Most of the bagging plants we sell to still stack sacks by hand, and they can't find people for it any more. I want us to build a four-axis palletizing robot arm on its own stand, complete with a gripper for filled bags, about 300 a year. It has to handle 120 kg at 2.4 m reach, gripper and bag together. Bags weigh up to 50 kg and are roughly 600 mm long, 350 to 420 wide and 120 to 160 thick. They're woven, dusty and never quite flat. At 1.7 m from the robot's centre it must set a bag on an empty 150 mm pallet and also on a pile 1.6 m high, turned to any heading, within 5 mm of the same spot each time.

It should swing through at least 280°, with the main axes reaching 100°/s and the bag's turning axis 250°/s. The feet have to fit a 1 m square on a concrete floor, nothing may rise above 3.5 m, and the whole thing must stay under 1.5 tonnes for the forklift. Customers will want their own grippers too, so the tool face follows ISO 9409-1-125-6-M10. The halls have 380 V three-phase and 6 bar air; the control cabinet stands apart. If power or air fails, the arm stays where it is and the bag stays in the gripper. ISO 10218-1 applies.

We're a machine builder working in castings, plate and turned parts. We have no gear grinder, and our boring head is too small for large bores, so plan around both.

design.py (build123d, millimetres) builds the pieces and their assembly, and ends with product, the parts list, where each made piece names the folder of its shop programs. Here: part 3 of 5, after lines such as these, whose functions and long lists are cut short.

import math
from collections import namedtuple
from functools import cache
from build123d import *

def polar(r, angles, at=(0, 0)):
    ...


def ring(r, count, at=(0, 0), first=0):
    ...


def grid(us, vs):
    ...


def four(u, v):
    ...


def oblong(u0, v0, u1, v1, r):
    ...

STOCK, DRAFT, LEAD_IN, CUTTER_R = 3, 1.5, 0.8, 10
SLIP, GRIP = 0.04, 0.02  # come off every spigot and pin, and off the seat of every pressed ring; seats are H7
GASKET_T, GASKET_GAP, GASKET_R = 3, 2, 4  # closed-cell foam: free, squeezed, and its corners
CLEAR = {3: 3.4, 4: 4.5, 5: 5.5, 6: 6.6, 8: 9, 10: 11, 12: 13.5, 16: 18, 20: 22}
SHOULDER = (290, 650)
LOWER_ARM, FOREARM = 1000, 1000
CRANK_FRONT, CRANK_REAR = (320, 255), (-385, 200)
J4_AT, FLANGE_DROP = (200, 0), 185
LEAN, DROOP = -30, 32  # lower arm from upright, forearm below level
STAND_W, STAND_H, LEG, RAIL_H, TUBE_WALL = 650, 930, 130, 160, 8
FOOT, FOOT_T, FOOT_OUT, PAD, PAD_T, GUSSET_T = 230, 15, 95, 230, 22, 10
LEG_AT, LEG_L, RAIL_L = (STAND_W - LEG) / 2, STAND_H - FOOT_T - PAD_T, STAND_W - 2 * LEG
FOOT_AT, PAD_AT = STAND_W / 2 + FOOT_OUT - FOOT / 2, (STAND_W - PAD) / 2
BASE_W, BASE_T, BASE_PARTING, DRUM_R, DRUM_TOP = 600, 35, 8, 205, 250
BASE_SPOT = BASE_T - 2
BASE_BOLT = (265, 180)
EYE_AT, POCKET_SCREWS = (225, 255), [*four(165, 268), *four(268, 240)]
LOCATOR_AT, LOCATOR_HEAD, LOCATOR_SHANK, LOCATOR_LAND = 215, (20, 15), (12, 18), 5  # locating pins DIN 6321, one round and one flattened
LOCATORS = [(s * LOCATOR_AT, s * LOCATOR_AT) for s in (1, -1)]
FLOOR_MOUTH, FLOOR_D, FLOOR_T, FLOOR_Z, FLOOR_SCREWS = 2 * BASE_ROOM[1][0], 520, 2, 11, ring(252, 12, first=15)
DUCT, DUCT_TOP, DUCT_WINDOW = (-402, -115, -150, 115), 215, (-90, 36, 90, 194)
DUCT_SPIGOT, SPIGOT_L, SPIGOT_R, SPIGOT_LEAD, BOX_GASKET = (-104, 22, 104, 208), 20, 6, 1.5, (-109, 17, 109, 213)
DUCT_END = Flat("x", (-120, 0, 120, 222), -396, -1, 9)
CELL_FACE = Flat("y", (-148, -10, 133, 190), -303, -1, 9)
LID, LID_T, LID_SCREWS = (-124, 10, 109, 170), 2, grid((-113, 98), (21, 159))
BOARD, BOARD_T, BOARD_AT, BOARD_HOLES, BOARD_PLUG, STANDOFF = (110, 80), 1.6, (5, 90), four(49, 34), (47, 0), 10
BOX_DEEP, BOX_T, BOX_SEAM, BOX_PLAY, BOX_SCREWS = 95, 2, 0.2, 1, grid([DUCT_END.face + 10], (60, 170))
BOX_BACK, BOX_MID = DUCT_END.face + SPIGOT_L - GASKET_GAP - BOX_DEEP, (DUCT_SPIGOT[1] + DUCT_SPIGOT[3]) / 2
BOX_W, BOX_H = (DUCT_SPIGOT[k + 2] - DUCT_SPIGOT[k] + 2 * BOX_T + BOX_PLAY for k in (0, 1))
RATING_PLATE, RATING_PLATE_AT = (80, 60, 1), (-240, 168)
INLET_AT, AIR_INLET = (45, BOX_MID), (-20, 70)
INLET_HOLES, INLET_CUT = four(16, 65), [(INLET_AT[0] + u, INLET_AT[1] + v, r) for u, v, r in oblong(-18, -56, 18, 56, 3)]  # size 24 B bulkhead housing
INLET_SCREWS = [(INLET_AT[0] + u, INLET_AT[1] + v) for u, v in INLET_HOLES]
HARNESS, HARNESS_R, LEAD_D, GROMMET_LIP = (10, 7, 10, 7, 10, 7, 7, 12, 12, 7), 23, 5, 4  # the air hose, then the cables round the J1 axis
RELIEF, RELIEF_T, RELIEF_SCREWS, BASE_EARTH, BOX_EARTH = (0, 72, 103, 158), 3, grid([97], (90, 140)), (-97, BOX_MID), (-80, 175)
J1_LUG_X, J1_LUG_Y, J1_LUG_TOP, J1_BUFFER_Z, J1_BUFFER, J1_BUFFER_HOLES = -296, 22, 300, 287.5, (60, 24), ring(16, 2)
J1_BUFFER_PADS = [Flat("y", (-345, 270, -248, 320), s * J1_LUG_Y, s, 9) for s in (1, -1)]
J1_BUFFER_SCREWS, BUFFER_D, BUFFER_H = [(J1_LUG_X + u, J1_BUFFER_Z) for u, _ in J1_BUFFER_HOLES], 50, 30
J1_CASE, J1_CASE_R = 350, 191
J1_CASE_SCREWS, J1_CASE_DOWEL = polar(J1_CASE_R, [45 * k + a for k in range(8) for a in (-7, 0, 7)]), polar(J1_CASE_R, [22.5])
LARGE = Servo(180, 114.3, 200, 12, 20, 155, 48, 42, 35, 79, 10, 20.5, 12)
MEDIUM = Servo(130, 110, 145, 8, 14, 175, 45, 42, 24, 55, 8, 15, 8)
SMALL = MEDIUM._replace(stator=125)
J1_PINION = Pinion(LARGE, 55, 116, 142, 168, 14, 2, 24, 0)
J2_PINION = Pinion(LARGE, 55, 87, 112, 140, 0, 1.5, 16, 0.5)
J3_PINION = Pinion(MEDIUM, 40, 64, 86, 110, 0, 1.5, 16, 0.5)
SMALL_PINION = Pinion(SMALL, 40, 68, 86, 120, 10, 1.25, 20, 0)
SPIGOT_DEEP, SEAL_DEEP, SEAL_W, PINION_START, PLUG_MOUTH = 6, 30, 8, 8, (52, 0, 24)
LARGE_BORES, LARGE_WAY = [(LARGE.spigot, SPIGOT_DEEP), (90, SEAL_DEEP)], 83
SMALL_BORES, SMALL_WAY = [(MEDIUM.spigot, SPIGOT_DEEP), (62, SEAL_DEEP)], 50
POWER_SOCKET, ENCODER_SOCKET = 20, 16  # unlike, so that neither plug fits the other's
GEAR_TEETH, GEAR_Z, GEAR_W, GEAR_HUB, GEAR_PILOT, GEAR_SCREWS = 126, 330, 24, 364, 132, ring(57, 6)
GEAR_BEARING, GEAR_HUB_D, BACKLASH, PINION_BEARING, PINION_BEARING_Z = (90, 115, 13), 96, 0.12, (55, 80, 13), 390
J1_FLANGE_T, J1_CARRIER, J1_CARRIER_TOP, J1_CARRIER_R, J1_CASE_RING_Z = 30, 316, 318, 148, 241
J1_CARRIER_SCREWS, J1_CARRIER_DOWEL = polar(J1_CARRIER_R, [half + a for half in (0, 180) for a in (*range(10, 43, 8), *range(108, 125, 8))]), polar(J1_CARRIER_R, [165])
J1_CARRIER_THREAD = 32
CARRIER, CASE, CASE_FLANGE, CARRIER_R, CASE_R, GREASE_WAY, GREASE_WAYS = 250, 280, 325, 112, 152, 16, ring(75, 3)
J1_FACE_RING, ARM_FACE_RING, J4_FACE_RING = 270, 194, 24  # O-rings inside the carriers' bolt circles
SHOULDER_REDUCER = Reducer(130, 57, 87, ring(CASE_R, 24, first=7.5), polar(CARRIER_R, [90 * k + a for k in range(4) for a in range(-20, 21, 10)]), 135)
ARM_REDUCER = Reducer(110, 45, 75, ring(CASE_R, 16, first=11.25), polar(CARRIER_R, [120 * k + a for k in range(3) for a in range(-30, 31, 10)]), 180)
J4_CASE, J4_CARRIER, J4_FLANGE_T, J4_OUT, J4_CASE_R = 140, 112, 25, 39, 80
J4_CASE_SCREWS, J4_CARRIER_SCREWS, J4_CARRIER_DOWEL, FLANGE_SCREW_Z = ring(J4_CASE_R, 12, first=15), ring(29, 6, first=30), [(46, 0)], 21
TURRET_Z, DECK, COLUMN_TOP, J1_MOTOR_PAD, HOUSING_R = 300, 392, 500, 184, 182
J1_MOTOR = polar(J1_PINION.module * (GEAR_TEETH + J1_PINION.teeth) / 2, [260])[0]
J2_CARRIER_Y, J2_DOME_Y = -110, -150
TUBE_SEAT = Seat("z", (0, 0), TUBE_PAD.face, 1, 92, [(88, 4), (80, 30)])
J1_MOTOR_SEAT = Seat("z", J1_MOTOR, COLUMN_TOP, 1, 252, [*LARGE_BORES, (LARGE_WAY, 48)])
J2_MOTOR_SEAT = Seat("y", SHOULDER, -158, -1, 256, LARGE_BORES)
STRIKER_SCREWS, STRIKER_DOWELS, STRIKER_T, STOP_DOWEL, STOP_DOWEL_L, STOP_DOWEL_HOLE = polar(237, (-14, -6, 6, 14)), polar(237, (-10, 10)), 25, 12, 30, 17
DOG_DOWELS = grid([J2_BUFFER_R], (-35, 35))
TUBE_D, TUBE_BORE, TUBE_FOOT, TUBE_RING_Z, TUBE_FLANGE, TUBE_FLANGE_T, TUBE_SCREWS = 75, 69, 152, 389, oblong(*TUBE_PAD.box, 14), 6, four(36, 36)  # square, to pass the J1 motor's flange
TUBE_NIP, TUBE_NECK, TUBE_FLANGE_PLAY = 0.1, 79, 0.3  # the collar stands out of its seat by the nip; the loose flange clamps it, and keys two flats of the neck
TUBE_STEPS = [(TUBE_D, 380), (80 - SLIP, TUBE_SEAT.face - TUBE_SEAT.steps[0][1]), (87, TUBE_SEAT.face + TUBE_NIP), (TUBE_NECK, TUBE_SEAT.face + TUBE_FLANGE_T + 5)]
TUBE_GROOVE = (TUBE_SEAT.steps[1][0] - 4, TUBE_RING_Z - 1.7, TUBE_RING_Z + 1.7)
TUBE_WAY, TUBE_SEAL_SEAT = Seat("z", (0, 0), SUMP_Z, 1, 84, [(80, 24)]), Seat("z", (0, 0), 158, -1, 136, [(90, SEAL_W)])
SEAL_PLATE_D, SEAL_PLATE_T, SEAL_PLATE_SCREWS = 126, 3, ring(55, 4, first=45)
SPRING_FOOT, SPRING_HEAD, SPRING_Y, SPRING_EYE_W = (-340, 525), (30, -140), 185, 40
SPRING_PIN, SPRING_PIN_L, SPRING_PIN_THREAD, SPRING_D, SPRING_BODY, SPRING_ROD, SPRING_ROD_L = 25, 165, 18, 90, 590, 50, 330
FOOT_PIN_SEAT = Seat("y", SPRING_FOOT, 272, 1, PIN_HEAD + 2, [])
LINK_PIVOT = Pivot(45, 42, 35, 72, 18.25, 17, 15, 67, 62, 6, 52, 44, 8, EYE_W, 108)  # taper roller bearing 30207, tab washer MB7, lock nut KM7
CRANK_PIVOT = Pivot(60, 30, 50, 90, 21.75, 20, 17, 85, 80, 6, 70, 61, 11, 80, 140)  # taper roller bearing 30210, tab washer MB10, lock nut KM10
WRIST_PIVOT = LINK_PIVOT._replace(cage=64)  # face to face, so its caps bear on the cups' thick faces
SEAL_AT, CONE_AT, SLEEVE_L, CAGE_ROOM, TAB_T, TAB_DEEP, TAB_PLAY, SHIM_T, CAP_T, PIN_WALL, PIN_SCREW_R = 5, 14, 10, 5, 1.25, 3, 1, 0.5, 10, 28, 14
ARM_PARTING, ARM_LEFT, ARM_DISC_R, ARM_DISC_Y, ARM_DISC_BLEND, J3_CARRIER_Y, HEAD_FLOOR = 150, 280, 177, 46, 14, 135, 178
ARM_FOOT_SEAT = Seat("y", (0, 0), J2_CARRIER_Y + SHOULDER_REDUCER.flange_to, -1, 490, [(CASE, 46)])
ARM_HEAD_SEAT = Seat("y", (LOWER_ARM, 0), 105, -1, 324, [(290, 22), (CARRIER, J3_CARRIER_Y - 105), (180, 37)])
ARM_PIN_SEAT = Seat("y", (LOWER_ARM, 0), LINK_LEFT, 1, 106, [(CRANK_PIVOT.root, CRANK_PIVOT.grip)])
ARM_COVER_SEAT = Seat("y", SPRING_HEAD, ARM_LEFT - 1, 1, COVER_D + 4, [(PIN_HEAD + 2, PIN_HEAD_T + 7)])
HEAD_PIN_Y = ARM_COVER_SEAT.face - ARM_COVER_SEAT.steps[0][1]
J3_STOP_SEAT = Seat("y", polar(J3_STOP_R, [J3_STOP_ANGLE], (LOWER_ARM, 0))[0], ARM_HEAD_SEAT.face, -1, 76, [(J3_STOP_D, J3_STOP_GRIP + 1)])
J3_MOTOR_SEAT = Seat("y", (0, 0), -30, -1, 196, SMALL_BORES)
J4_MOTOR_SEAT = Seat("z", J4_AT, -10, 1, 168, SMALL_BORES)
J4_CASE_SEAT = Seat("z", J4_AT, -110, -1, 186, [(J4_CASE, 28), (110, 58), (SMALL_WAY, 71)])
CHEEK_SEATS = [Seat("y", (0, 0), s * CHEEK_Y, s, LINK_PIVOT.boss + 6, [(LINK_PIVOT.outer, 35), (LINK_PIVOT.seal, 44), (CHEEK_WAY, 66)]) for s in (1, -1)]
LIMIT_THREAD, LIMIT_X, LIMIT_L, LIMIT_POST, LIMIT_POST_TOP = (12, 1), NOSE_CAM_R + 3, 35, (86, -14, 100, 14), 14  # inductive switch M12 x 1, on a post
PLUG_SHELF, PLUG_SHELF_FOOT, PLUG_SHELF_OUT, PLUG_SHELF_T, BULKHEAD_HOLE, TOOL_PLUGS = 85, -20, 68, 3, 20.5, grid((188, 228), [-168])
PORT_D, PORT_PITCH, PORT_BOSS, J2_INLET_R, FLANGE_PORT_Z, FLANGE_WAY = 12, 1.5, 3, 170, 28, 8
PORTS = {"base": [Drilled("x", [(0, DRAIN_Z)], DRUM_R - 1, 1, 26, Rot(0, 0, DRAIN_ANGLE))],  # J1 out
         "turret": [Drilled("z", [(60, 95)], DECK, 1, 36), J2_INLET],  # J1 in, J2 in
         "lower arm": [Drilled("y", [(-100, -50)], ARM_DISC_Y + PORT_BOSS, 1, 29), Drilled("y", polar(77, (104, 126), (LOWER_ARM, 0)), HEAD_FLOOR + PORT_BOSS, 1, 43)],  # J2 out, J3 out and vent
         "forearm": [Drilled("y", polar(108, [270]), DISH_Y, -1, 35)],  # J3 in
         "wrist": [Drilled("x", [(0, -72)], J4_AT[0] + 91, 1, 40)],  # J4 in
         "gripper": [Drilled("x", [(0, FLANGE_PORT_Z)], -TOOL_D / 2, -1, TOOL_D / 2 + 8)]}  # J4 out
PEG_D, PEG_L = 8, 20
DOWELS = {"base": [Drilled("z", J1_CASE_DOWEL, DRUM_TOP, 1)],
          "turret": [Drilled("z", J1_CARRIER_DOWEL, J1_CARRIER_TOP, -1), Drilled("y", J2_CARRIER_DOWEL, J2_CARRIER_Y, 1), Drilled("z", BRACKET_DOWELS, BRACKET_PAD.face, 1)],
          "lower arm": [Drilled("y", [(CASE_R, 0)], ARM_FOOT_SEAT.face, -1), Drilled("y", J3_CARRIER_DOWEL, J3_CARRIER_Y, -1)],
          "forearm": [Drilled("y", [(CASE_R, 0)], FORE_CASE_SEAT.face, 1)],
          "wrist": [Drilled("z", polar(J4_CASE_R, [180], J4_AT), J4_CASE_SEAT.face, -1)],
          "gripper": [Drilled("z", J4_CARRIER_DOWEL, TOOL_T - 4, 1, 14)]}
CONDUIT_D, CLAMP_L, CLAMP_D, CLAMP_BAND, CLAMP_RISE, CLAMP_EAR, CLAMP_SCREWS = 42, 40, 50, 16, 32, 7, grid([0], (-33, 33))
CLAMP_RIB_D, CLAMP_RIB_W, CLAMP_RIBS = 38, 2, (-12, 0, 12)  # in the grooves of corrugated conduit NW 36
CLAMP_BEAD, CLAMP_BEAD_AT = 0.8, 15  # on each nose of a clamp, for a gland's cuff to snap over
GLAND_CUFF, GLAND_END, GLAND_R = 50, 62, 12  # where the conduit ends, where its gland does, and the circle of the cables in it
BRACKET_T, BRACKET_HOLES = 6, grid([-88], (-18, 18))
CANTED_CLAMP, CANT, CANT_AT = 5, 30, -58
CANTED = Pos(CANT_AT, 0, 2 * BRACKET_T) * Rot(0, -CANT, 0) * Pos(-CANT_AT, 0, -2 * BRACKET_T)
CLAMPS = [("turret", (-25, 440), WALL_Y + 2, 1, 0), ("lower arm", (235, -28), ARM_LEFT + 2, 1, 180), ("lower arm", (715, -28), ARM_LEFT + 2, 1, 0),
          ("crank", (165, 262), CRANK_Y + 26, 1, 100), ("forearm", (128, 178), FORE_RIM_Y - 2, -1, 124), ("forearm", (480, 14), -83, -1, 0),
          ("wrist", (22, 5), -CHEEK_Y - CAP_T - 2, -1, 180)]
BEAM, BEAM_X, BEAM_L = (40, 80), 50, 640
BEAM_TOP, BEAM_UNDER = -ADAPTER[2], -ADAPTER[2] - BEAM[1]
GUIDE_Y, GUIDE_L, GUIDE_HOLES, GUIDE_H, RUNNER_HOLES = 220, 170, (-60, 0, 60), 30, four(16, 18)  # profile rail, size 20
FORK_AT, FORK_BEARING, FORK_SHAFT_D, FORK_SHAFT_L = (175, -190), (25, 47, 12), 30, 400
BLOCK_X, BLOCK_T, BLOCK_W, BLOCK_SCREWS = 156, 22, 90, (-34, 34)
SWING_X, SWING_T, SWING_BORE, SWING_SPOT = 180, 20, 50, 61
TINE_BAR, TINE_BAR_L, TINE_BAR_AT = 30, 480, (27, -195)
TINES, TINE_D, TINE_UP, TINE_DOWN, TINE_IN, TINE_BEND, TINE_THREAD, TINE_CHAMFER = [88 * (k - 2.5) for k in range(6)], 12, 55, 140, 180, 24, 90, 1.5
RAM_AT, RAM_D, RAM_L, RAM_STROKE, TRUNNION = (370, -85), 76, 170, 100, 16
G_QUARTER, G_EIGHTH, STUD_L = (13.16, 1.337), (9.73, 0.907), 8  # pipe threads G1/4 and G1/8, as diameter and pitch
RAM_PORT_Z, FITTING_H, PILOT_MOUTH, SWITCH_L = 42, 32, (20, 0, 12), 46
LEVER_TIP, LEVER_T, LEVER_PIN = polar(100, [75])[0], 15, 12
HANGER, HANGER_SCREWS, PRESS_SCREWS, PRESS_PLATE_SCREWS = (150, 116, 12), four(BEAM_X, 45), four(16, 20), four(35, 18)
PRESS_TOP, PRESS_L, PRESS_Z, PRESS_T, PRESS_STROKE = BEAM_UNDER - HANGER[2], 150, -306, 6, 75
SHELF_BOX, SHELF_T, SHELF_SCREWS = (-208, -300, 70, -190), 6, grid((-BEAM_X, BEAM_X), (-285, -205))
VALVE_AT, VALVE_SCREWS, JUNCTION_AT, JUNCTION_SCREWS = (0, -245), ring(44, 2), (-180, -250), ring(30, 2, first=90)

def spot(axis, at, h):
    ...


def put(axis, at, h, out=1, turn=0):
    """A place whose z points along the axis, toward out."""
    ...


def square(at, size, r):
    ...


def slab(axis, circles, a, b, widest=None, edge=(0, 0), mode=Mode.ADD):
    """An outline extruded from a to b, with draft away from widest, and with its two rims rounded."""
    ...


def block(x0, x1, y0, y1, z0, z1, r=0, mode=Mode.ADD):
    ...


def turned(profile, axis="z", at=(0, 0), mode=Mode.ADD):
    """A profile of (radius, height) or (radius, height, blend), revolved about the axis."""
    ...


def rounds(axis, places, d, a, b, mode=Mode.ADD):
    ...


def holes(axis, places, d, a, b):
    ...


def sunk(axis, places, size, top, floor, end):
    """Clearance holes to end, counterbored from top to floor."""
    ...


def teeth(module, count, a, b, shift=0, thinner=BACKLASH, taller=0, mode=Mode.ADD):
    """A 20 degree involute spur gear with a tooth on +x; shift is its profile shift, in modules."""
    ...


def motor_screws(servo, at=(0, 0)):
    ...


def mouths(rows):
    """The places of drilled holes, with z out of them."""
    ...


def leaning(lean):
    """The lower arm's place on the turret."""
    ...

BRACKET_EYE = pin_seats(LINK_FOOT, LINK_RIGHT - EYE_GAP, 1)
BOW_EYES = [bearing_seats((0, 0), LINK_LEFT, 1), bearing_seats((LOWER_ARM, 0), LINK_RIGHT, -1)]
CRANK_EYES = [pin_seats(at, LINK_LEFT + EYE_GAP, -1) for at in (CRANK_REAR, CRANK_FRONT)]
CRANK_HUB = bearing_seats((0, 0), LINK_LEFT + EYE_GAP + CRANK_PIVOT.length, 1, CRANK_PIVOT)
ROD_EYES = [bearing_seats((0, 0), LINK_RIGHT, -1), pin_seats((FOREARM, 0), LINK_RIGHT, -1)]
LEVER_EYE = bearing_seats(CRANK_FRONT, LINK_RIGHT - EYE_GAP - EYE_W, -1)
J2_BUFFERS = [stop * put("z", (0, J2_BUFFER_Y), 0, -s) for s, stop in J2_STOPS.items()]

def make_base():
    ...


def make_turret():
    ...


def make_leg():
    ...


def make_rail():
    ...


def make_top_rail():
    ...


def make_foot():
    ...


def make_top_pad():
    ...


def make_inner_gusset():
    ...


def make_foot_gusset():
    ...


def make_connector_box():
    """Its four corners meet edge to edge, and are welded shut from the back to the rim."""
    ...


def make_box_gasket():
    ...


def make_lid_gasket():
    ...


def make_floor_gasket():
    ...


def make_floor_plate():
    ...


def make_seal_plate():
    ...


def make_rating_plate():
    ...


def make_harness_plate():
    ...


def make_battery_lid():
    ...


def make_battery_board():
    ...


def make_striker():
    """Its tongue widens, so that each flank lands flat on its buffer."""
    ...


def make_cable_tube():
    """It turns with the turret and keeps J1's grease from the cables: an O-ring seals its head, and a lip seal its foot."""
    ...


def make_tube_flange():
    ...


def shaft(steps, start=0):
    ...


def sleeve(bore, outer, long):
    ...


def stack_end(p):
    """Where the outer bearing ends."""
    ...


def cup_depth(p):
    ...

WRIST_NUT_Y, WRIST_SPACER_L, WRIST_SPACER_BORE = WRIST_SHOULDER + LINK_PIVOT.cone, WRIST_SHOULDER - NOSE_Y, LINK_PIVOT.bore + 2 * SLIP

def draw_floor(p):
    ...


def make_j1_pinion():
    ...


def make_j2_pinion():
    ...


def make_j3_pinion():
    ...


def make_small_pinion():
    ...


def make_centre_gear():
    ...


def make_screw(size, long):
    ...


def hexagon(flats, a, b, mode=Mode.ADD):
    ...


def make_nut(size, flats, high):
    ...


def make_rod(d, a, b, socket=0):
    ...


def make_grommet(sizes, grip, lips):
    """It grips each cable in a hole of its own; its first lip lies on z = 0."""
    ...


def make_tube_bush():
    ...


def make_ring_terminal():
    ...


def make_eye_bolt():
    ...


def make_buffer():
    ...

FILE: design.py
def make_block_buffer():
    u, v = (size / 2 for size in J1_BUFFER)
    with BuildPart() as buffer:
        slab("z", oblong(-u, -v, u, v, 3), 0, BUFFER_H, edge=(0, 1))
        sunk("z", J1_BUFFER_HOLES, 6, BUFFER_H, 4, 0)
    return buffer.part


def make_o_ring(bore, cord):
    with BuildPart() as seal:
        Torus((bore + cord) / 2, cord / 2)
    return seal.part


def make_lip_seal(bore, outer):
    a, b = bore / 2, outer / 2
    with BuildPart() as seal:
        turned([(a + 1, 0), (b, 0), (b, SEAL_W), (b - 2, SEAL_W), (b - 2, 2), (a + 3, 2), (a + 3, 7), (a, 7), (a, 5)])
    return seal.part


def raceway(p, z):
    return 0.41 * p.outer + z / 4.2


def make_cup(p):
    with BuildPart() as cup:
        turned([(raceway(p, 0), 0), (p.outer / 2, 0, 1.5), (p.outer / 2, p.cup), (raceway(p, p.cup), p.cup)])
    return cup.part


def make_cone(p):
    """The inner ring with its row of rollers, and their cage, which stands out of the cup."""
    rib = p.bore / 2 + 8
    with BuildPart() as cone:
        turned([(p.bore / 2, p.wide - p.cone), (rib - 3, p.wide - p.cone), (rib - 3, 3.5), (raceway(p, 2) - 0.04, 2), (raceway(p, p.cup - 1) - 0.04, p.cup - 1),
                (p.cage / 2 - 1.5, p.cup + 2), (rib, p.cup + 2), (rib, p.wide), (p.bore / 2, p.wide, 1.5)])
    return cone.part


def make_ball_ring(size, inner):
    """One ring of a ball bearing; the inner one bears the row of balls."""
    a, b, wide = size[0] / 2, size[1] / 2, size[2]
    with BuildPart() as race:
        add(sleeve(2 * a, 2 * a + 0.64 * (b - a), wide) if inner else sleeve(2 * b - 0.64 * (b - a), 2 * b, wide))
        with Locations((0, 0, wide / 2)):
            Torus((a + b) / 2, 0.28 * (b - a) + 0.03 * (not inner), mode=Mode.ADD if inner else Mode.SUBTRACT)
    return race.part


def make_tab_washer(p):
    with BuildPart() as washer:
        add(sleeve(p.bore + 0.2, p.nut_face, TAB_T))
        block(p.bore / 2 - 2.5, p.bore / 2 + 1, -p.tab / 2, p.tab / 2, 0, TAB_T)
        with PolarLocations(0, 13):  # the outer tabs lie flat here; one is bent into a slot of the nut
            block(p.nut_face / 2 - 1, p.nut / 2 + 2, -2.5, 2.5, 0, TAB_T)
    return washer.part


def make_lock_nut(p):
    with BuildPart() as nut:
        turned([(p.bore / 2, 0), (p.nut_face / 2, 0), (p.nut / 2, 2.3), (p.nut / 2, p.nut_h), (p.bore / 2, p.nut_h)])
        with PolarLocations(0, 4):
            block(p.nut / 2 - 2, p.nut, -2.5, 2.5, 0, p.nut_h, mode=Mode.SUBTRACT)
    return nut.part


def servo_body(s, a, b):
    """The square case, with its corners cut back for the screws."""
    slab("z", square((0, 0), s.size - 4, 12), a, b, edge=(2, 2))
    for at in ring(s.circle / 2 + 28 - 0.25 * s.screw, 4, first=45):
        slab("z", square(at, 56, s.screw), a, b, mode=Mode.SUBTRACT)


def servo_sockets(s):
    """Power and brake socket, then the encoder's; both on the +x side."""
    return [put("x", (0, 28 - s.stator), s.size / 2 + 8), put("x", (0, -s.stator - s.brake - s.encoder / 2), 0.32 * s.size + 10)]


def servo_socket(place, d):
    with Locations(place):
        slab("z", square((0, 0), 1.6 * d, 0), -16, 0)
        holes("z", [(0, 0)], d, -9, 0)


def make_stator(s):
    with BuildPart() as case:
        slab("z", square((0, 0), s.size, 0.16 * s.size), -s.flange, 0)
        servo_body(s, -s.stator, 3 - s.flange)
        shaft([(s.spigot - SLIP, 4)], -1)
        holes("z", motor_screws(s), CLEAR[s.screw], -s.flange, 0)
        holes("z", [(0, 0)], s.shaft + 0.05, -s.stator, 4)
        holes("z", [(0, 0)], s.size / 2 + 1, 19.9 - s.stator, -24.9)
        servo_socket(servo_sockets(s)[0], POWER_SOCKET)
    return case.part


def make_rotor(s):
    with BuildPart() as rotor:
        shaft([(s.shaft - 0.02, 20 - s.stator), (s.size / 2, -25), (s.shaft - 0.02, s.reach)], -s.stator - s.brake - 12)
        rounds("z", [(0, 0)], 0.55 * s.size, -s.stator - 16, -s.stator - 8)  # brake disc
        slab("x", [(0, PINION_START + z, s.key / 2 - 0.02) for z in (s.key / 2, 1.5 * s.shaft - s.key / 2 - 1)], 0, s.key_top)
        holes("z", [(0, 0)], s.draw, s.reach - 2.5 * s.draw, s.reach)
    return rotor.part


def make_brake(s):
    with BuildPart() as brake:
        servo_body(s, -s.stator - s.brake, -s.stator)
        holes("z", [(0, 0)], 0.58 * s.size, -s.stator - 16.3, -s.stator)
        holes("z", [(0, 0)], s.shaft + 2, -s.stator - s.brake, -s.stator)
    return brake.part


def make_encoder(s):
    top = -s.stator - s.brake
    with BuildPart() as encoder:
        slab("z", square((0, 0), 0.64 * s.size, 0.2 * s.size), top - s.encoder, top, top, (5, 0))
        holes("z", [(0, 0)], s.shaft + 2, top - 14, top)
        servo_socket(servo_sockets(s)[1], ENCODER_SOCKET)
    return encoder.part


def make_angled_plug(d):
    """Its cable leaves along +x."""
    (long, _, high), r = PLUG_MOUTH, d / 2 + 1
    with BuildPart() as plug:
        shaft([(d, 0), (d + 8, 12), (d + 4, high + r + 1)], -8)
        turned([(0, 0), (r, 0), (r, 34), (r + 1.5, 34), (r + 1.5, 46), (r - 2, long), (0, long)], "x", (0, high))
    return plug.part


def face_groove(bore, a, b):
    add(sleeve(bore - 0.9, bore + 5.9, b - a).translate((0, 0, a)), mode=Mode.SUBTRACT)


def make_j1_case():
    top = DRUM_TOP + J1_FLANGE_T
    with BuildPart() as case:
        shaft([(J1_CASE - SLIP, J1_CASE_RING_Z - 1.7), (J1_CASE - 4, J1_CASE_RING_Z + 1.7), (J1_CASE - SLIP, DRUM_TOP), (2 * DRUM_R - 4, top), (J1_CASE, TURRET_Z - 4)], 195)
        holes("z", [(0, 0)], J1_CARRIER + 0.06, 195, TURRET_Z)
        holes("z", [(0, 0)], 330.1, 219.95, 270.05)
        holes("z", J1_CASE_SCREWS, CLEAR[12], DRUM_TOP, top)
        holes("z", J1_CASE_DOWEL, PEG_D, DRUM_TOP, DRUM_TOP + 12)
    return case.part


def make_j1_carrier():
    with BuildPart() as carrier:
        shaft([(J1_CARRIER - SLIP, 220), (330, 270), (J1_CARRIER - SLIP, J1_CARRIER_TOP)], 197)
        holes("z", [(0, 0)], GEAR_PILOT + 0.06, 197, J1_CARRIER_TOP)
        holes("z", [(0, 0)], 150.1, 229.95, 260.05)
        holes("z", J1_CARRIER_SCREWS, 12, J1_CARRIER_TOP - J1_CARRIER_THREAD, J1_CARRIER_TOP)
        holes("z", J1_CARRIER_DOWEL, PEG_D, J1_CARRIER_TOP - 12, J1_CARRIER_TOP)
        holes("z", ring(105, 3), GREASE_WAY, 197, J1_CARRIER_TOP)
        face_groove(J1_FACE_RING, J1_CARRIER_TOP - 2, J1_CARRIER_TOP)
    return carrier.part


def make_j1_input():
    with BuildPart() as hollow:
        shaft([(GEAR_PILOT - SLIP, 230), (150, 260), (GEAR_PILOT - SLIP, GEAR_Z + 3)], 200)
        holes("z", [(0, 0)], 80, 200, GEAR_Z + 3)
        holes("z", GEAR_SCREWS, 8, GEAR_Z - 14, GEAR_Z + 3)
    return hollow.part


def make_reducer_case(r):
    start, end = r.flange_from, r.flange_to
    with BuildPart() as case:
        shaft([(CASE - SLIP, start), (CASE_FLANGE, end), (CASE - SLIP, end + 9), (CASE - 4, end + 12.4), (CASE - SLIP, r.length)], start - 34)
        holes("z", [(0, 0)], CARRIER + 0.06, 0, r.length - 5)
        holes("z", [(0, 0)], 264.1, start - 10.05, r.length - 29.95)
        rounds("z", [(0, 0)], 68, end + 8, r.length)
        holes("z", [(0, 0)], 44, 0, r.length)
        holes("z", GREASE_WAYS, GREASE_WAY, 0, r.length)
        holes("z", r.case_screws, CLEAR[12], start, end)
        holes("z", [(CASE_R, 0)], PEG_D, end - 12, end)
    return case.part


def make_reducer_carrier(r):
    with BuildPart() as carrier:
        shaft([(CARRIER - SLIP, r.flange_from - 10), (264, r.length - 30), (CARRIER - SLIP, r.length - 6)])
        face_groove(ARM_FACE_RING, 0, 2)
        holes("z", [(0, 0)], 70.1, 0, r.length)
        holes("z", [(0, 0)], 110.1, r.flange_from + 9.95, r.flange_to + 0.05)
        holes("z", GREASE_WAYS, GREASE_WAY, 0, r.length)
        holes("z", r.carrier_screws, 10, 0, 22)
        holes("z", polar(CARRIER_R, [r.dowel_angle]), PEG_D, 0, 12)
    return carrier.part


def first_stage(p, steps, start):
    with BuildPart() as stage:
        shaft(steps, start)
        teeth(p.module, p.teeth, start, steps[-1][1], p.shift, -BACKLASH / 2, 0.25 * p.module, Mode.SUBTRACT)
    return stage.part


def make_reducer_input(r, p):
    return first_stage(p, [(70, r.flange_from + 10), (110, r.flange_to), (70, r.flange_to + 7)], r.flange_from + 3)


def make_j4_case():
    with BuildPart() as case:
        shaft([(J4_CASE, -J4_FLANGE_T), (178, 0), (J4_CASE - SLIP, 8), (J4_CASE - 4, 11.4), (J4_CASE - SLIP, 25)], -33)
        holes("z", [(0, 0)], J4_CARRIER + 0.06, -33, 25)
        holes("z", [(0, 0)], 124.1, -20.05, 5.05)
        holes("z", J4_CASE_SCREWS, CLEAR[8], -J4_FLANGE_T, 0)
        holes("z", polar(J4_CASE_R, [180]), PEG_D, -12, 0)
    return case.part


def make_j4_carrier():
    with BuildPart() as carrier:
        shaft([(J4_CARRIER - SLIP, -20), (124, 5), (J4_CARRIER - SLIP, 23)], -J4_OUT)
        holes("z", [(0, 0)], 38.1, -26, 23)
        holes("z", [(0, 0)], 60.1, -8.05, 4.05)
        holes("z", [(0, 0)], GREASE_WAY, -J4_OUT, 0)
        holes("z", J4_CARRIER_SCREWS, 12, -J4_OUT, 23 - J4_OUT)
        holes("z", J4_CARRIER_DOWEL, PEG_D, -J4_OUT, 12 - J4_OUT)
        face_groove(J4_FACE_RING, -J4_OUT, 2 - J4_OUT)
    return carrier.part


def make_j4_input():
    return first_stage(SMALL_PINION, [(38, -8), (60, 4), (38, 12)], -18)


def spring_eye():
    rounds("y", [(0, 0)], 56, -SPRING_EYE_W / 2, SPRING_EYE_W / 2)
    holes("y", [(0, 0)], SPRING_PIN, -SPRING_EYE_W, SPRING_EYE_W)


def make_gas_spring_tube():
    r = SPRING_D / 2
    with BuildPart() as tube:
        turned([(0, 18), (17, 18), (17, 62), (r - 6, 62, 5), (r - 6, 250), (r, 256), (r, SPRING_BODY, 5), (0, SPRING_BODY)], "x")
        holes("x", [(0, 0)], SPRING_ROD + 0.1, 340, SPRING_BODY)
        holes("x", [(0, 0)], 70.1, 340, 480)
        spring_eye()
    return tube.part


def make_gas_spring_rod():
    with BuildPart() as rod:
        rounds("x", [(0, 0)], SPRING_ROD, -SPRING_ROD_L, -58)
        rounds("x", [(0, 0)], 36, -58, -18)
        rounds("x", [(0, 0)], 70, -SPRING_ROD_L, 20 - SPRING_ROD_L)
        spring_eye()
    return rod.part


def clamp_bead():
    return [(CLAMP_D / 2, CLAMP_L / 2), (CLAMP_D / 2 + CLAMP_BEAD, CLAMP_BEAD_AT), (CLAMP_D / 2, CLAMP_BEAD_AT)]


def make_conduit_clamp(shell):
    """One of its two shells. The screws draw them shut on the conduit, and their ribs hold it lengthwise."""
    axis, half, band = [(0, CLAMP_RISE)], CLAMP_L / 2, CLAMP_BAND / 2
    with BuildPart() as clamp:
        slab("z", oblong(-band, -41, band, 41, 5), 0, CLAMP_RISE + CLAMP_EAR)
        rounds("x", axis, CLAMP_D, -half, half)
        rounds("x", axis, CLAMP_D + 4, -band, band)
        for s in (-1, 1):
            turned([(0, s * half), *((r, s * x) for r, x in clamp_bead()[:2]), (0, s * CLAMP_BEAD_AT)], "x", axis[0])
        holes("x", axis, CONDUIT_D, -half, half)
        with Locations(*(put("x", axis[0], x - CLAMP_RIB_W / 2) for x in CLAMP_RIBS)):
            add(sleeve(CLAMP_RIB_D, CONDUIT_D + 2, CLAMP_RIB_W))
        holes("z", CLAMP_SCREWS, CLEAR[6], 0, CLAMP_RISE + CLAMP_EAR)
        split(bisect_by=Plane.XY.offset(CLAMP_RISE), keep=shell)
    return clamp.part


def make_end_gland(leads):
    """Its cuff covers the conduit's end and snaps over the clamp's bead, and its floor grips each cable in a hole of its own."""
    start = CLAMP_BAND / 2
    with BuildPart() as gland:
        turned([(0, GLAND_CUFF), (CONDUIT_D / 2, GLAND_CUFF), (CONDUIT_D / 2, CLAMP_L / 2), *clamp_bead(), (CLAMP_D / 2, start), (28, start), (28, CLAMP_L / 2 + 4),
                (25, CLAMP_L / 2 + 8), (25, GLAND_END, 3), (0, GLAND_END)], "x")
        for d, angle in leads:
            holes("x", polar(GLAND_R, [angle]), d, GLAND_CUFF, GLAND_END)
    return gland.part


def make_limit_switch():
    with BuildPart() as switch:
        shaft([(LIMIT_THREAD[0], LIMIT_L)])
        hexagon(17, LIMIT_POST[0] - LIMIT_X - 3.2, LIMIT_POST[0] - LIMIT_X + 0.8)
    return switch.part


def make_locating_pin(flattened):
    (d, high), (shank, long) = LOCATOR_HEAD, LOCATOR_SHANK
    with BuildPart() as pin:
        shaft([(shank + GRIP, 0), (d - GRIP, high)], -long)
        if flattened:
            slab("z", [(d / 2 + LOCATOR_LAND, 0, 0), (0, 0.38 * d, 0), (-d / 2 - LOCATOR_LAND, 0, 0), (0, -0.38 * d, 0)], -long, high, mode=Mode.INTERSECT)
    return pin.part


def make_inlet():
    with BuildPart() as housing:
        slab("z", oblong(-22, -72, 22, 72, 5), 0, 4)
        slab("z", oblong(-21, -58, 21, 58, 5), 4, 28)
        slab("z", oblong(-17, -54, 17, 54, 3), -18, 0)
        slab("z", oblong(-17, -54, 17, 54, 3), 14, 28, mode=Mode.SUBTRACT)
        holes("z", grid((-10, 0, 10), range(-45, 46, 10)), 3, 6, 14)
        holes("z", INLET_HOLES, CLEAR[4], 0, 4)
        for s in (-1, 1):
            block(-26, 26, s * 42 - 7, s * 42 + 7, 7, 13, 2)
    return housing.part


def make_bulkhead(high):
    with BuildPart() as fitting:
        hexagon(26, 0, 6)
        shaft([(20, 0), (23, high)], -22)
        holes("z", [(0, 0)], 10, -22, high)
    return fitting.part


def make_guide_rail():
    with BuildPart() as rail:
        block(-10, 10, -GUIDE_L / 2, GUIDE_L / 2, -17.5, 0)
        holes("y", grid((-10, 10), [-11]), 5, -GUIDE_L, GUIDE_L)
        sunk("z", grid([0], GUIDE_HOLES), 5, -18, -9, 0)
    return rail.part


def make_guide_runner():
    half = 77.5 / 2
    with BuildPart() as runner:
        block(-22, 22, -half, half, -GUIDE_H, -4.6)
        block(-10.04, 10.04, -half, half, -17.54, 0, mode=Mode.SUBTRACT)
        rounds("y", grid((-10, 10), [-11]), 4.94, -half, half)
        holes("z", RUNNER_HOLES, 5, -GUIDE_H, 6 - GUIDE_H)
    return runner.part


def make_locking_sleeve():
    with BuildPart() as lock:
        add(sleeve(FORK_BEARING[0] - 0.04, SWING_BORE + 0.04, SWING_T))  # as tightened
        rounds("z", ring(19, 6), 9, SWING_T, SWING_T + 6)
    return lock.part


RAM_PIN = (FORK_AT[0] + LEVER_TIP[0], FORK_AT[1] + LEVER_TIP[1])
RAM_REACH, RAM_PORTS = math.dist(RAM_AT, RAM_PIN), (-24, 14 - RAM_L)


def make_fork_cylinder():
    r = RAM_D / 2
    with BuildPart() as barrel:
        turned([(0, -RAM_L), (r, -RAM_L, 3), (r, 26 - RAM_L), (r - 2, 26 - RAM_L), (r - 2, -16), (r, -16), (r, 16), (0, 16)], "x")
        rounds("y", [(0, 0)], 26, -40, 40)
        rounds("y", [(0, 0)], TRUNNION - 0.05, -52, 52)
        rounds("z", grid(RAM_PORTS, [0]), 22, 0, RAM_PORT_Z)
        holes("x", ring(29, 4, first=45), 10, -RAM_L, 6 - RAM_L)
        holes("x", [(0, 0)], 63, -140, RAM_STROKE - 120)
        holes("x", [(0, 0)], 20.06, -60, 16)
        holes("z", grid(RAM_PORTS, [0]), 8, 20, RAM_PORT_Z)
        holes("z", grid(RAM_PORTS, [0]), G_QUARTER[0], RAM_PORT_Z - STUD_L - 1, RAM_PORT_Z)
        holes("x", [(0, 24)], 6, RAM_PORTS[1], -139)
    return barrel.part


def make_port_fitting(body):
    """A tee or a holding valve in a cylinder's port: the 8 hose goes in at the top, the 4 pilot hose on +x."""
    with BuildPart() as fitting:
        shaft([(G_QUARTER[0], 0), (body, FITTING_H - 10), (14, FITTING_H)], -STUD_L)
        rounds("x", [PILOT_MOUTH[1:]], 9, 0, PILOT_MOUTH[0])
        holes("z", [(0, 0)], 8, -STUD_L, FITTING_H)
    return fitting.part


def make_port_tee():
    with BuildPart() as tee:
        add(make_port_fitting(18))
        holes("x", [PILOT_MOUTH[1:]], 4, 0, PILOT_MOUTH[0])
    return tee.part


def make_holding_valve():
    """It lets air out of the rod side only while the pilot port has pressure."""
    with BuildPart() as valve:
        add(make_port_fitting(22))
        holes("x", [PILOT_MOUTH[1:]], 4, 8, PILOT_MOUTH[0])
    return valve.part


def make_pressure_switch():
    with BuildPart() as switch:
        shaft([(G_EIGHTH[0], 0), (15, SWITCH_L - 8), (10, SWITCH_L)], -STUD_L)
    return switch.part


def make_fork_piston():
    with BuildPart() as piston:
        rounds("x", [(0, 0)], 62.94, -140, -120)
        rounds("x", [(0, 0)], 20, -120, RAM_REACH - 55)
        block(RAM_REACH - 62, RAM_REACH + 13, -15, 15, -13, 13, 3)
        block(RAM_REACH - 48, RAM_REACH + 14, -LEVER_T / 2 - 0.3, LEVER_T / 2 + 0.3, -14, 14, mode=Mode.SUBTRACT)
        holes("y", [(RAM_REACH, 0)], LEVER_PIN, -16, 16)
    return piston.part


def make_clevis_pin():
    with BuildPart() as pin:
        turned([(0, -19), (9, -19), (9, -15), (5.97, -15), (5.97, 15.2), (4.5, 15.2), (4.5, 16.35), (5.97, 16.35), (5.97, 18.2), (5.2, 19), (0, 19)])
    return pin.part

def make_e_clip():
    with BuildPart() as clip:
        add(sleeve(9, 18.8, 1.1))
        block(0, 10, -3.8, 3.8, 0, 1.1, mode=Mode.SUBTRACT)
    return clip.part


PRESS_PORTS = grid([0], (PRESS_TOP - 20, PRESS_TOP - 100))


def make_press_cylinder():
    with BuildPart() as body:
        slab("z", oblong(-74, -32, 74, 32, 5), PRESS_TOP - PRESS_L, PRESS_TOP)
        holes("z", [*four(34, 32), *four(56, 32), *four(74, 14)], 7, PRESS_TOP - PRESS_L, PRESS_TOP)
        holes("z", PRESS_SCREWS, 8, PRESS_TOP - 14, PRESS_TOP)
        holes("z", [(0, 0)], 50, PRESS_TOP - 36 - PRESS_STROKE, PRESS_TOP - 16)
        holes("z", grid((-52, 0, 52), [0]), 20.06, PRESS_TOP - PRESS_L, PRESS_TOP - 18)
        holes("y", PRESS_PORTS, 8, -32, -20)
    return body.part


def make_press_piston():
    with BuildPart() as piston:
        slab("z", oblong(-72, -30, 72, 30, 4), PRESS_Z, PRESS_Z + 16)
        rounds("z", grid((-52, 0, 52), [0]), 20, PRESS_Z + 16, PRESS_TOP - 20)
        rounds("z", [(0, 0)], 49.94, PRESS_TOP - 36, PRESS_TOP - 16)
        holes("z", PRESS_PLATE_SCREWS, 8, PRESS_Z, PRESS_Z + 16)
    return piston.part


VALVE_PORTS, VALVE_INLET, VALVE_LUG, SWITCH_PORT = grid((-24, 0, 24), (-14, 14)), (-50, 25, 8), 15, put("x", (-24, 8), -37, -1)
VALVE_ELBOWS, ELBOW_L = [put("z", at, 63, 1, heading) for at, heading in zip(VALVE_PORTS, (150, 150, 67, 67, -40, -40))], 18  # swivel elbows keep the hoses low


def make_valve_island():
    with BuildPart() as island:
        block(-37, 37, -48, 48, 0, 16, 2)
        block(-51, 51, -8, 8, 0, VALVE_LUG)
        rounds("x", [VALVE_INLET[1:]], 15, VALVE_INLET[0], -35)
        holes("x", [VALVE_INLET[1:]], 10, VALVE_INLET[0], -35)
        rounds("x", grid((-25, 25), [8]), 13, 35, 60)  # silencers
        for x in (-24, 0, 24):
            block(x - 11, x + 11, -30, 30, 15, 50, 2)
            for s in (-1, 1):
                block(x - 10, x + 10, s * 42 - 13, s * 42 + 13, 22, 56, 3)
        with Locations(*VALVE_ELBOWS):
            rounds("z", [(0, 0)], 13, -14, 7)
            rounds("x", [(0, 0)], 12, 0, ELBOW_L)
            holes("x", [(0, 0)], 8, 2, ELBOW_L)
        holes("z", VALVE_SCREWS, CLEAR[5], 0, 16)
        with Locations(SWITCH_PORT):
            holes("z", [(0, 0)], G_EIGHTH[0], -STUD_L - 1, 0)
    return island.part


def make_junction_box():
    with BuildPart() as box:
        block(-27, 27, -45, 45, -85, 0, 4)
        holes("z", JUNCTION_SCREWS, 6, -16, 0)
        holes("z", [(0, 0)], 20, -24, 0)
    return box.part


# ---------------------------------------------------------------- places
BASE = Pos(0, 0, STAND_H)
ARM = BASE * leaning(LEAN)
CRANK = Pos((ARM * Pos(LOWER_ARM, 0, 0)).position)
FORE = CRANK * Rot(0, DROOP, 0)
WRIST = Pos((FORE * Pos(FOREARM, 0, 0)).position)
BOW, ROD = Pos(spot("y", CRANK_REAR, 0)) * ARM, Pos(spot("y", CRANK_FRONT, 0)) * FORE
TOOL = WRIST * Pos(*J4_AT, -FLANGE_DROP)
FRAMES = {"base": BASE, "turret": BASE, "lower arm": ARM, "crank": CRANK, "forearm": FORE, "wrist": WRIST, "rear link": BOW, "upper rod": ROD, "gripper": TOOL}
QUARTERS, FLIP = [Rot(0, 0, 90 * k) for k in range(4)], Rot(180, 0, 0)


def on(link, seat, way=1, turn=0):
    """The middle of a seat's face, with z out of it, or into it if way is -1."""
    return FRAMES[link] * put(seat.axis, seat.at, seat.face, seat.out * way, turn)


def screws(size, long, frame, axis, places, face, out=1):
    return [frame * put(axis, at, face, out) * make_screw(size, long) for at in places]


def up(z):
    return Pos(0, 0, z)


MOTOR_SEATS = [("turret", J1_MOTOR_SEAT), ("turret", J2_MOTOR_SEAT), ("forearm", J3_MOTOR_SEAT), ("wrist", J4_MOTOR_SEAT)]
MOTORS = [on(*seat, -1, turn) for seat, turn in zip(MOTOR_SEATS, (180, 180, 0, 270))]
ROTORS = [on(*seat, -1, turn) for seat, turn in zip(MOTOR_SEATS, (80 + 180 / J1_PINION.teeth, 0, 0, 0))]
PLUGS = [motor * socket * Rot(0, 0, turn) for motor, s, turn in zip(MOTORS, (LARGE, LARGE, MEDIUM, SMALL), (0, 180, 180, 0)) for socket in servo_sockets(s)]
J2_CARRIER, J3_CARRIER = BASE * put("y", SHOULDER, J2_CARRIER_Y), ARM * put("y", ARM_HEAD_SEAT.at, J3_CARRIER_Y, -1)
J2_CASE, J3_CASE, J4_REDUCER = ARM * put("y", (0, 0), J2_CARRIER_Y), FORE * put("y", (0, 0), J3_CARRIER_Y, -1), on("wrist", J4_CASE_SEAT, -1)
PINS = [on(link, eye[0]) for link, eye in (("turret", BRACKET_EYE), ("crank", CRANK_EYES[0]), ("crank", CRANK_EYES[1]), ("upper rod", ROD_EYES[1]))]
CAPS = [on(link, seat, -1) for link, seat in (("rear link", BOW_EYES[0][0]), ("rear link", BOW_EYES[1][0]), ("upper rod", ROD_EYES[0][0]), ("wrist", LEVER_EYE[0]),
                                              ("wrist", CHEEK_SEATS[0]), ("wrist", CHEEK_SEATS[1]))]
CRANK_PIN, CRANK_CAP = on("lower arm", ARM_PIN_SEAT), on("crank", CRANK_HUB[0], -1)
BRACKETS = [FRAMES[link] * put("y", at, face, out, heading) for link, at, face, out, heading in CLAMPS]
CLAMP_PLACES = [place * (CANTED if k == CANTED_CLAMP else Pos()) * up(BRACKET_T) for k, place in enumerate(BRACKETS)]
GLANDS = [CLAMP_PLACES[k] * up(CLAMP_RISE) * Rot(0, 0, 180) for k in (0, -1)]
SPRING_ENDS = [(frame * Pos(spot("y", at, SPRING_Y))).position for frame, at in ((BASE, SPRING_FOOT), (ARM, SPRING_HEAD))]
SPRING_WAY = (SPRING_ENDS[1] - SPRING_ENDS[0]).normalized()
SPRING_TILT = Rot(0, -math.degrees(math.asin(SPRING_WAY.Z)), 0)
RELIEF_PLACE, TUBE_TOP = BASE * put("x", (0, 0), DUCT_END.face - RELIEF_T), BASE * up(TUBE_STEPS[-1][1])
EARTHS = [BASE * put("x", BASE_EARTH, DUCT_END.face, -1), BASE * put("x", BOX_EARTH, BOX_BACK + BOX_T)]
GREASE, PEGS = ([FRAMES[link] * place for link, rows in table.items() for place in mouths(rows)] for table in (PORTS, DOWELS))
STOP_DOWELS = [*(BASE * put("z", at, TURRET_Z, -1) for at in STRIKER_DOWELS), *(ARM * put("y", at, ARM_FOOT_SEAT.face, -1) for at in DOG_DOWELS)]
J1_BUFFERS = [BASE * put("y", (J1_LUG_X, J1_BUFFER_Z), pad.face, pad.out) for pad in J1_BUFFER_PADS]
SPRING_PINS, NOSE = [on("turret", FOOT_PIN_SEAT), ARM * put("y", SPRING_HEAD, HEAD_PIN_Y)], FORE * put("y", (FOREARM, 0), 0)
DRAWS = [rotor * up(draw_floor(p)) for rotor, p in zip(ROTORS, (J1_PINION, J2_PINION, J3_PINION, SMALL_PINION))]
LID_PLACE, FLOOR_PLACE = BASE * put("y", (0, 0), CELL_FACE.face - GASKET_GAP, -1), BASE * put("z", (0, 0), FLOOR_Z - GASKET_GAP, -1)
BOARD_PLACE = LID_PLACE * Pos(*BOARD_AT, LID_T) * FLIP
SEAL_PLATE, TUBE_CLAMP = on("base", TUBE_SEAL_SEAT), on("turret", TUBE_SEAT) * up(TUBE_NIP)
DUCT_SIDE = BASE * put("y", (0, BASE_PARTING), DUCT[1], -1) * Rot(-DRAFT, 0, 0)
COVER, J3_STOP = on("lower arm", ARM_COVER_SEAT), on("lower arm", J3_STOP_SEAT)
SIDES = [TOOL, TOOL * Rot(0, 0, 180)]
FORKS = [side * put("x", FORK_AT, 0) for side in SIDES]
RAMS = [side * Pos(0, *RAM_AT) * Rot(0, 0, -90) * Rot(0, math.degrees(math.asin((RAM_AT[1] - RAM_PIN[1]) / RAM_REACH)), 0) for side in SIDES]
BLOCKS = [fork * Rot(0, turn, 0) * up(BLOCK_X) for fork in FORKS for turn in (0, 180)]
HOLDING_VALVES, PORT_TEES = ([ram * put("z", (x, 0), RAM_PORT_Z, 1, turn) for ram in RAMS] for x, turn in zip(RAM_PORTS, (180, 0)))
TINE_PLACES = [fork * Pos(*TINE_BAR_AT, z) for fork in FORKS for z in TINES]
GUIDES = [side * Pos(x, GUIDE_Y, BEAM_UNDER) for side in SIDES for x in (-BEAM_X, BEAM_X)]
VALVES, JUNCTION = TOOL * Pos(*VALVE_AT, BEAM_TOP + SHELF_T), TOOL * Pos(*JUNCTION_AT, BEAM_TOP)

if __name__ == "__main__":
    piece = cache(lambda make, *sizes: make(*sizes))
    lp, cp, wp = LINK_PIVOT, CRANK_PIVOT, WRIST_PIVOT
    SEALS = {"Link seal": (lp.root, lp.seal), "Crank seal": (cp.root, cp.seal), "Tube seal": (TUBE_D, TUBE_SEAL_SEAT.steps[0][0]),
             "Large pinion seal": (J1_PINION.sleeve, LARGE_BORES[1][0]), "Small pinion seal": (SMALL_PINION.sleeve, SMALL_BORES[1][0])}
    CASES = [(J2_CASE, SHOULDER_REDUCER), (J3_CASE, ARM_REDUCER)]
    pair = lambda p: (up(CONE_AT + p.wide) * FLIP, up(CONE_AT + p.wide + SLEEVE_L))
    link_bearings = [pin * at for at in pair(lp) for pin in PINS] + [cap * up(cup_depth(lp)) for cap in CAPS[4:]]
    link_nuts = [*(pin * up(stack_end(lp)) for pin in PINS), NOSE * up(WRIST_NUT_Y)]
    assembly = Compound(children=[
        *[q * Pos(FOOT_AT, FOOT_AT) * piece(make_foot) for q in QUARTERS],  # Foot
        *[q * Pos(LEG_AT, LEG_AT, FOOT_T) * Rot(0, 0, 180) * piece(make_leg) for q in QUARTERS],  # Leg
        *[q * put("x", (LEG_AT, FOOT_T + RAIL_H / 2), -RAIL_L / 2, 1, 180) * piece(make_rail) for q in QUARTERS],  # Rail
        *[q * put("x", (LEG_AT, STAND_H - PAD_T - RAIL_H / 2), -RAIL_L / 2, 1, 180) * piece(make_top_rail) for q in QUARTERS],  # Top rail
        *[q * Pos(PAD_AT, PAD_AT, STAND_H - PAD_T) * piece(make_top_pad) for q in QUARTERS],  # Top pad
        *[q * put("y", (-u * RAIL_L / 2, z), LEG_AT, -u * v, 90 - 90 * u) * piece(make_inner_gusset) for z, v in ((FOOT_T + RAIL_H, 1), (STAND_H - PAD_T - RAIL_H, -1)) for u in (-1, 1) for q in QUARTERS],  # Inner gusset
        *[q * Pos(LEG_AT, LEG_AT) * way * put("y", (LEG / 2, FOOT_T), 0, -1) * piece(make_foot_gusset) for way in QUARTERS[:2] for q in QUARTERS],  # Foot gusset

        BASE * Pos(*LOCATORS[0]) * make_locating_pin(False),  # Round locating pin-1
        BASE * Pos(*LOCATORS[1]) * Rot(0, 0, -45) * make_locating_pin(True),  # Flattened locating pin-1
        BASE * make_base(),  # Base-1
        DUCT_SIDE * Pos(*RATING_PLATE_AT) * make_rating_plate(),  # Rating plate-1
        *[BASE * Pos(*at, BASE_SPOT) * piece(sleeve, 21, 37, 3) for at in four(*BASE_BOLT)],  # Base washer
        *screws(20, 70, BASE, "z", four(*BASE_BOLT), BASE_SPOT + 3),  # Base bolt
        *[BASE * put("z", at, BASE_SPOT, 1, turn) * piece(make_eye_bolt) for at, turn in zip(four(*EYE_AT), (0, 0, 150, 45))],  # Eye bolt
        *screws(12, 25, BASE, "z", POCKET_SCREWS, BASE_SPOT),  # Fork pocket screw
        *[place * piece(make_block_buffer) for place in J1_BUFFERS],  # J1 buffer
        *[copy for place in J1_BUFFERS for copy in screws(6, 16, place, "z", J1_BUFFER_HOLES, 4)],  # Buffer screw
        FLOOR_PLACE * up(-GASKET_GAP) * make_floor_gasket(),  # Floor gasket-1
        FLOOR_PLACE * make_floor_plate(),  # Floor plate-1
        *screws(5, 12, FLOOR_PLACE, "z", FLOOR_SCREWS, FLOOR_T),  # Floor screw
        RELIEF_PLACE * make_harness_plate(),  # Harness plate-1
        RELIEF_PLACE * Pos(*INLET_AT) * Rot(0, 0, -90) * make_grommet((LEAD_D, *HARNESS[1:]), RELIEF_T, 2),  # Base grommet-1
        *screws(5, 10, RELIEF_PLACE, "z", RELIEF_SCREWS, 0, -1),  # Harness plate screw
        *[place * piece(make_ring_terminal) for place in EARTHS],  # Earth terminal
        *[place * up(1) * piece(sleeve, 5.3, 10, 0.6) for place in EARTHS],  # Earth washer
        *[place * make_screw(5, 10) for place in (EARTHS[0] * up(1.6), EARTHS[1] * up(-BOX_T) * FLIP)],  # Earth screw
        EARTHS[1] * up(1.6) * make_nut(5, 8, 4.7),  # Earth nut-1
        BASE * make_connector_box(),  # Connector box-1
        BASE * put("x", (0, 0), DUCT_END.face + SPIGOT_L - GASKET_T) * make_box_gasket(),  # Box gasket-1
        *[copy for s in (1, -1) for copy in screws(6, 12, BASE, "y", BOX_SCREWS, s * BOX_W / 2, s)],  # Box screw
        BASE * put("x", INLET_AT, BOX_BACK, -1) * make_inlet(),  # Supply connector-1
        *screws(4, 12, BASE, "x", INLET_SCREWS, BOX_BACK - 4, -1),  # Connector screw
        *[BASE * put("x", at, BOX_BACK + BOX_T) * make_nut(4, 7, 3.2) for at in INLET_SCREWS],  # Connector nut
        *[place * piece(make_bulkhead, 26) for place in (BASE * put("x", AIR_INLET, BOX_BACK, -1), WRIST * Pos(*TOOL_PLUGS[0], PLUG_SHELF))],  # Air bulkhead
        WRIST * Pos(*TOOL_PLUGS[1], PLUG_SHELF) * make_bulkhead(50),  # Tool connector-1
        *[place * make_nut(20, 24, 3) for place in (BASE * put("x", AIR_INLET, BOX_BACK + BOX_T), *(WRIST * put("z", at, PLUG_SHELF - PLUG_SHELF_T, -1) for at in TOOL_PLUGS))],  # Bulkhead nut
        LID_PLACE * make_battery_lid(),  # Battery lid-1
        LID_PLACE * up(-GASKET_GAP) * make_lid_gasket(),  # Lid gasket-1
        *screws(5, 12, LID_PLACE, "z", LID_SCREWS, LID_T),  # Lid screw
        *[BOARD_PLACE * Pos(*at) * piece(sleeve, 3, 4.2, STANDOFF) for at in BOARD_HOLES],  # Standoff
        BOARD_PLACE * up(STANDOFF) * make_battery_board(),  # Battery board-1
        *screws(3, 8, BOARD_PLACE, "z", BOARD_HOLES, STANDOFF + BOARD_T),  # Board screw

        BASE * make_j1_case(),  # J1 reducer case-1
        BASE * make_j1_carrier(),  # J1 reducer carrier-1
        BASE * make_j1_input(),  # J1 reducer input-1
        BASE * up(J1_CARRIER_TOP - 0.75) * make_o_ring(J1_FACE_RING, 2.5),  # J1 O-ring-1
        BASE * up(J1_CASE_RING_Z) * make_o_ring(J1_CASE - 4, 2.5),  # J1 case O-ring-1
        *screws(12, 50, BASE, "z", J1_CASE_SCREWS, DRUM_TOP + J1_FLANGE_T),  # J1 case screw
        BASE * make_centre_gear(),  # Centre gear-1
        *screws(8, 25, BASE, "z", GEAR_SCREWS, GEAR_Z + GEAR_W - 9),  # Gear screw
        BASE * up(GEAR_HUB) * make_ball_ring(GEAR_BEARING, True),  # Gear bearing inner ring-1
        BASE * up(GEAR_HUB) * make_ball_ring(GEAR_BEARING, False),  # Gear bearing outer ring-1
        BASE * make_turret(),  # Turret-1
        *screws(12, 100, BASE, "z", J1_CARRIER_SCREWS, DECK - 2),  # J1 carrier screw
        BASE * Pos(*J1_MOTOR, PINION_BEARING_Z) * make_ball_ring(PINION_BEARING, True),  # Pinion bearing inner ring-1
        BASE * Pos(*J1_MOTOR, PINION_BEARING_Z) * make_ball_ring(PINION_BEARING, False),  # Pinion bearing outer ring-1
        BASE * make_cable_tube(),  # Cable tube-1
        BASE * up(TUBE_RING_Z) * make_o_ring(TUBE_GROOVE[0], 2.5),  # Tube O-ring-1
        SEAL_PLATE * FLIP * make_lip_seal(*SEALS["Tube seal"]),  # Tube seal-1
        SEAL_PLATE * make_seal_plate(),  # Seal plate-1
        *screws(5, 12, SEAL_PLATE, "z", SEAL_PLATE_SCREWS, SEAL_PLATE_T),  # Seal plate screw
        TUBE_TOP * FLIP * make_grommet((HARNESS[0], *HARNESS[:0:-1]), 15, 1),  # Tube grommet-1
        BASE * up(TUBE_FOOT) * make_tube_bush(),  # Tube bush-1
        TUBE_CLAMP * make_tube_flange(),  # Tube flange-1
        *screws(6, 16, TUBE_CLAMP, "z", TUBE_SCREWS, TUBE_FLANGE_T),  # Tube screw
        BASE * up(TURRET_Z - STRIKER_T) * make_striker(),  # Striker-1
        *screws(10, 40, BASE, "z", STRIKER_SCREWS, TURRET_Z - STRIKER_T, -1),  # Striker screw
        *[BASE * place * piece(make_buffer) for place in J2_BUFFERS],  # Buffer
        *[place * make_rod(PORT_D, -10, 0, 6) for place in GREASE],  # Grease plug
        *[place * up(-PEG_L / 2) * make_rod(PEG_D, 0, PEG_L) for place in PEGS],  # Dowel
        *[place * up(-STOP_DOWEL_L / 2) * make_rod(STOP_DOWEL + GRIP, 0, STOP_DOWEL_L) for place in STOP_DOWELS],  # Stop dowel

        *[motor * piece(make_stator, LARGE) for motor in MOTORS[:2]],  # Large servo stator
        *[rotor * piece(make_rotor, LARGE) for rotor in ROTORS[:2]],  # Large servo rotor
        *[motor * piece(make_brake, LARGE) for motor in MOTORS[:2]],  # Large servo brake
        *[motor * piece(make_encoder, LARGE) for motor in MOTORS[:2]],  # Large servo encoder
        MOTORS[2] * make_stator(MEDIUM),  # J3 servo stator-1
        ROTORS[2] * make_rotor(MEDIUM),  # J3 servo rotor-1
        MOTORS[2] * make_brake(MEDIUM),  # J3 servo brake-1
        MOTORS[2] * make_encoder(MEDIUM),  # J3 servo encoder-1
        MOTORS[3] * make_stator(SMALL),  # J4 servo stator-1
        ROTORS[3] * make_rotor(SMALL),  # J4 servo rotor-1
        MOTORS[3] * make_brake(SMALL),  # J4 servo brake-1
        MOTORS[3] * make_encoder(SMALL),  # J4 servo encoder-1
        *[place * piece(make_angled_plug, POWER_SOCKET) for place in PLUGS[::2]],  # Motor plug
        *[place * piece(make_angled_plug, ENCODER_SOCKET) for place in PLUGS[1::2]],  # Encoder plug
        *[copy for motor in MOTORS[:2] for copy in screws(12, 40, motor, "z", motor_screws(LARGE), -LARGE.flange, -1)],  # Large motor screw
        *[copy for motor in MOTORS[2:] for copy in screws(8, 30, motor, "z", motor_screws(SMALL), -SMALL.flange, -1)],  # Small motor screw
        *[motor * up(SEAL_DEEP - SEAL_W) * piece(make_lip_seal, *SEALS["Large pinion seal"]) for motor in MOTORS[:2]],  # Large pinion seal
        *[motor * up(SEAL_DEEP - SEAL_W) * piece(make_lip_seal, *SEALS["Small pinion seal"]) for motor in MOTORS[2:]],  # Small pinion seal
        ROTORS[0] * make_j1_pinion(),  # J1 pinion-1
        ROTORS[1] * make_j2_pinion(),  # J2 pinion-1
        ROTORS[2] * make_j3_pinion(),  # J3 pinion-1
        ROTORS[3] * make_small_pinion(),  # Small pinion-1
        *[place * piece(sleeve, 12.2, 16, 1.5) for place in DRAWS[:2]],  # Large sealing ring
        *[place * piece(sleeve, 8.2, 12, 1) for place in DRAWS[2:]],  # Small sealing ring
        DRAWS[0] * up(1.5) * make_screw(12, 100),  # J1 draw screw-1
        DRAWS[1] * up(1.5) * make_screw(12, 80),  # J2 draw screw-1
        *[place * up(1) * make_screw(8, 70) for place in DRAWS[2:]],  # Small draw screw

        J2_CASE * make_reducer_case(SHOULDER_REDUCER),  # Shoulder reducer case-1
        J2_CARRIER * make_reducer_carrier(SHOULDER_REDUCER),  # Shoulder reducer carrier-1
        J2_CARRIER * make_reducer_input(SHOULDER_REDUCER, J2_PINION),  # J2 reducer input-1
        J3_CASE * make_reducer_case(ARM_REDUCER),  # Arm reducer case-1
        J3_CARRIER * make_reducer_carrier(ARM_REDUCER),  # Arm reducer carrier-1
        J3_CASE * make_reducer_input(ARM_REDUCER, J3_PINION),  # J3 reducer input-1
        *[place * up(r.flange_to + 10.7) * piece(make_o_ring, CASE - 4, 2.5) for place, r in CASES],  # Case O-ring
        *[place * up(0.75) * piece(make_o_ring, ARM_FACE_RING, 2.5) for place in (J2_CARRIER, J3_CARRIER)],  # Carrier O-ring
        *[copy for place, r in CASES for copy in screws(12, 50, place, "z", r.case_screws, r.flange_from, -1)],  # Case screw
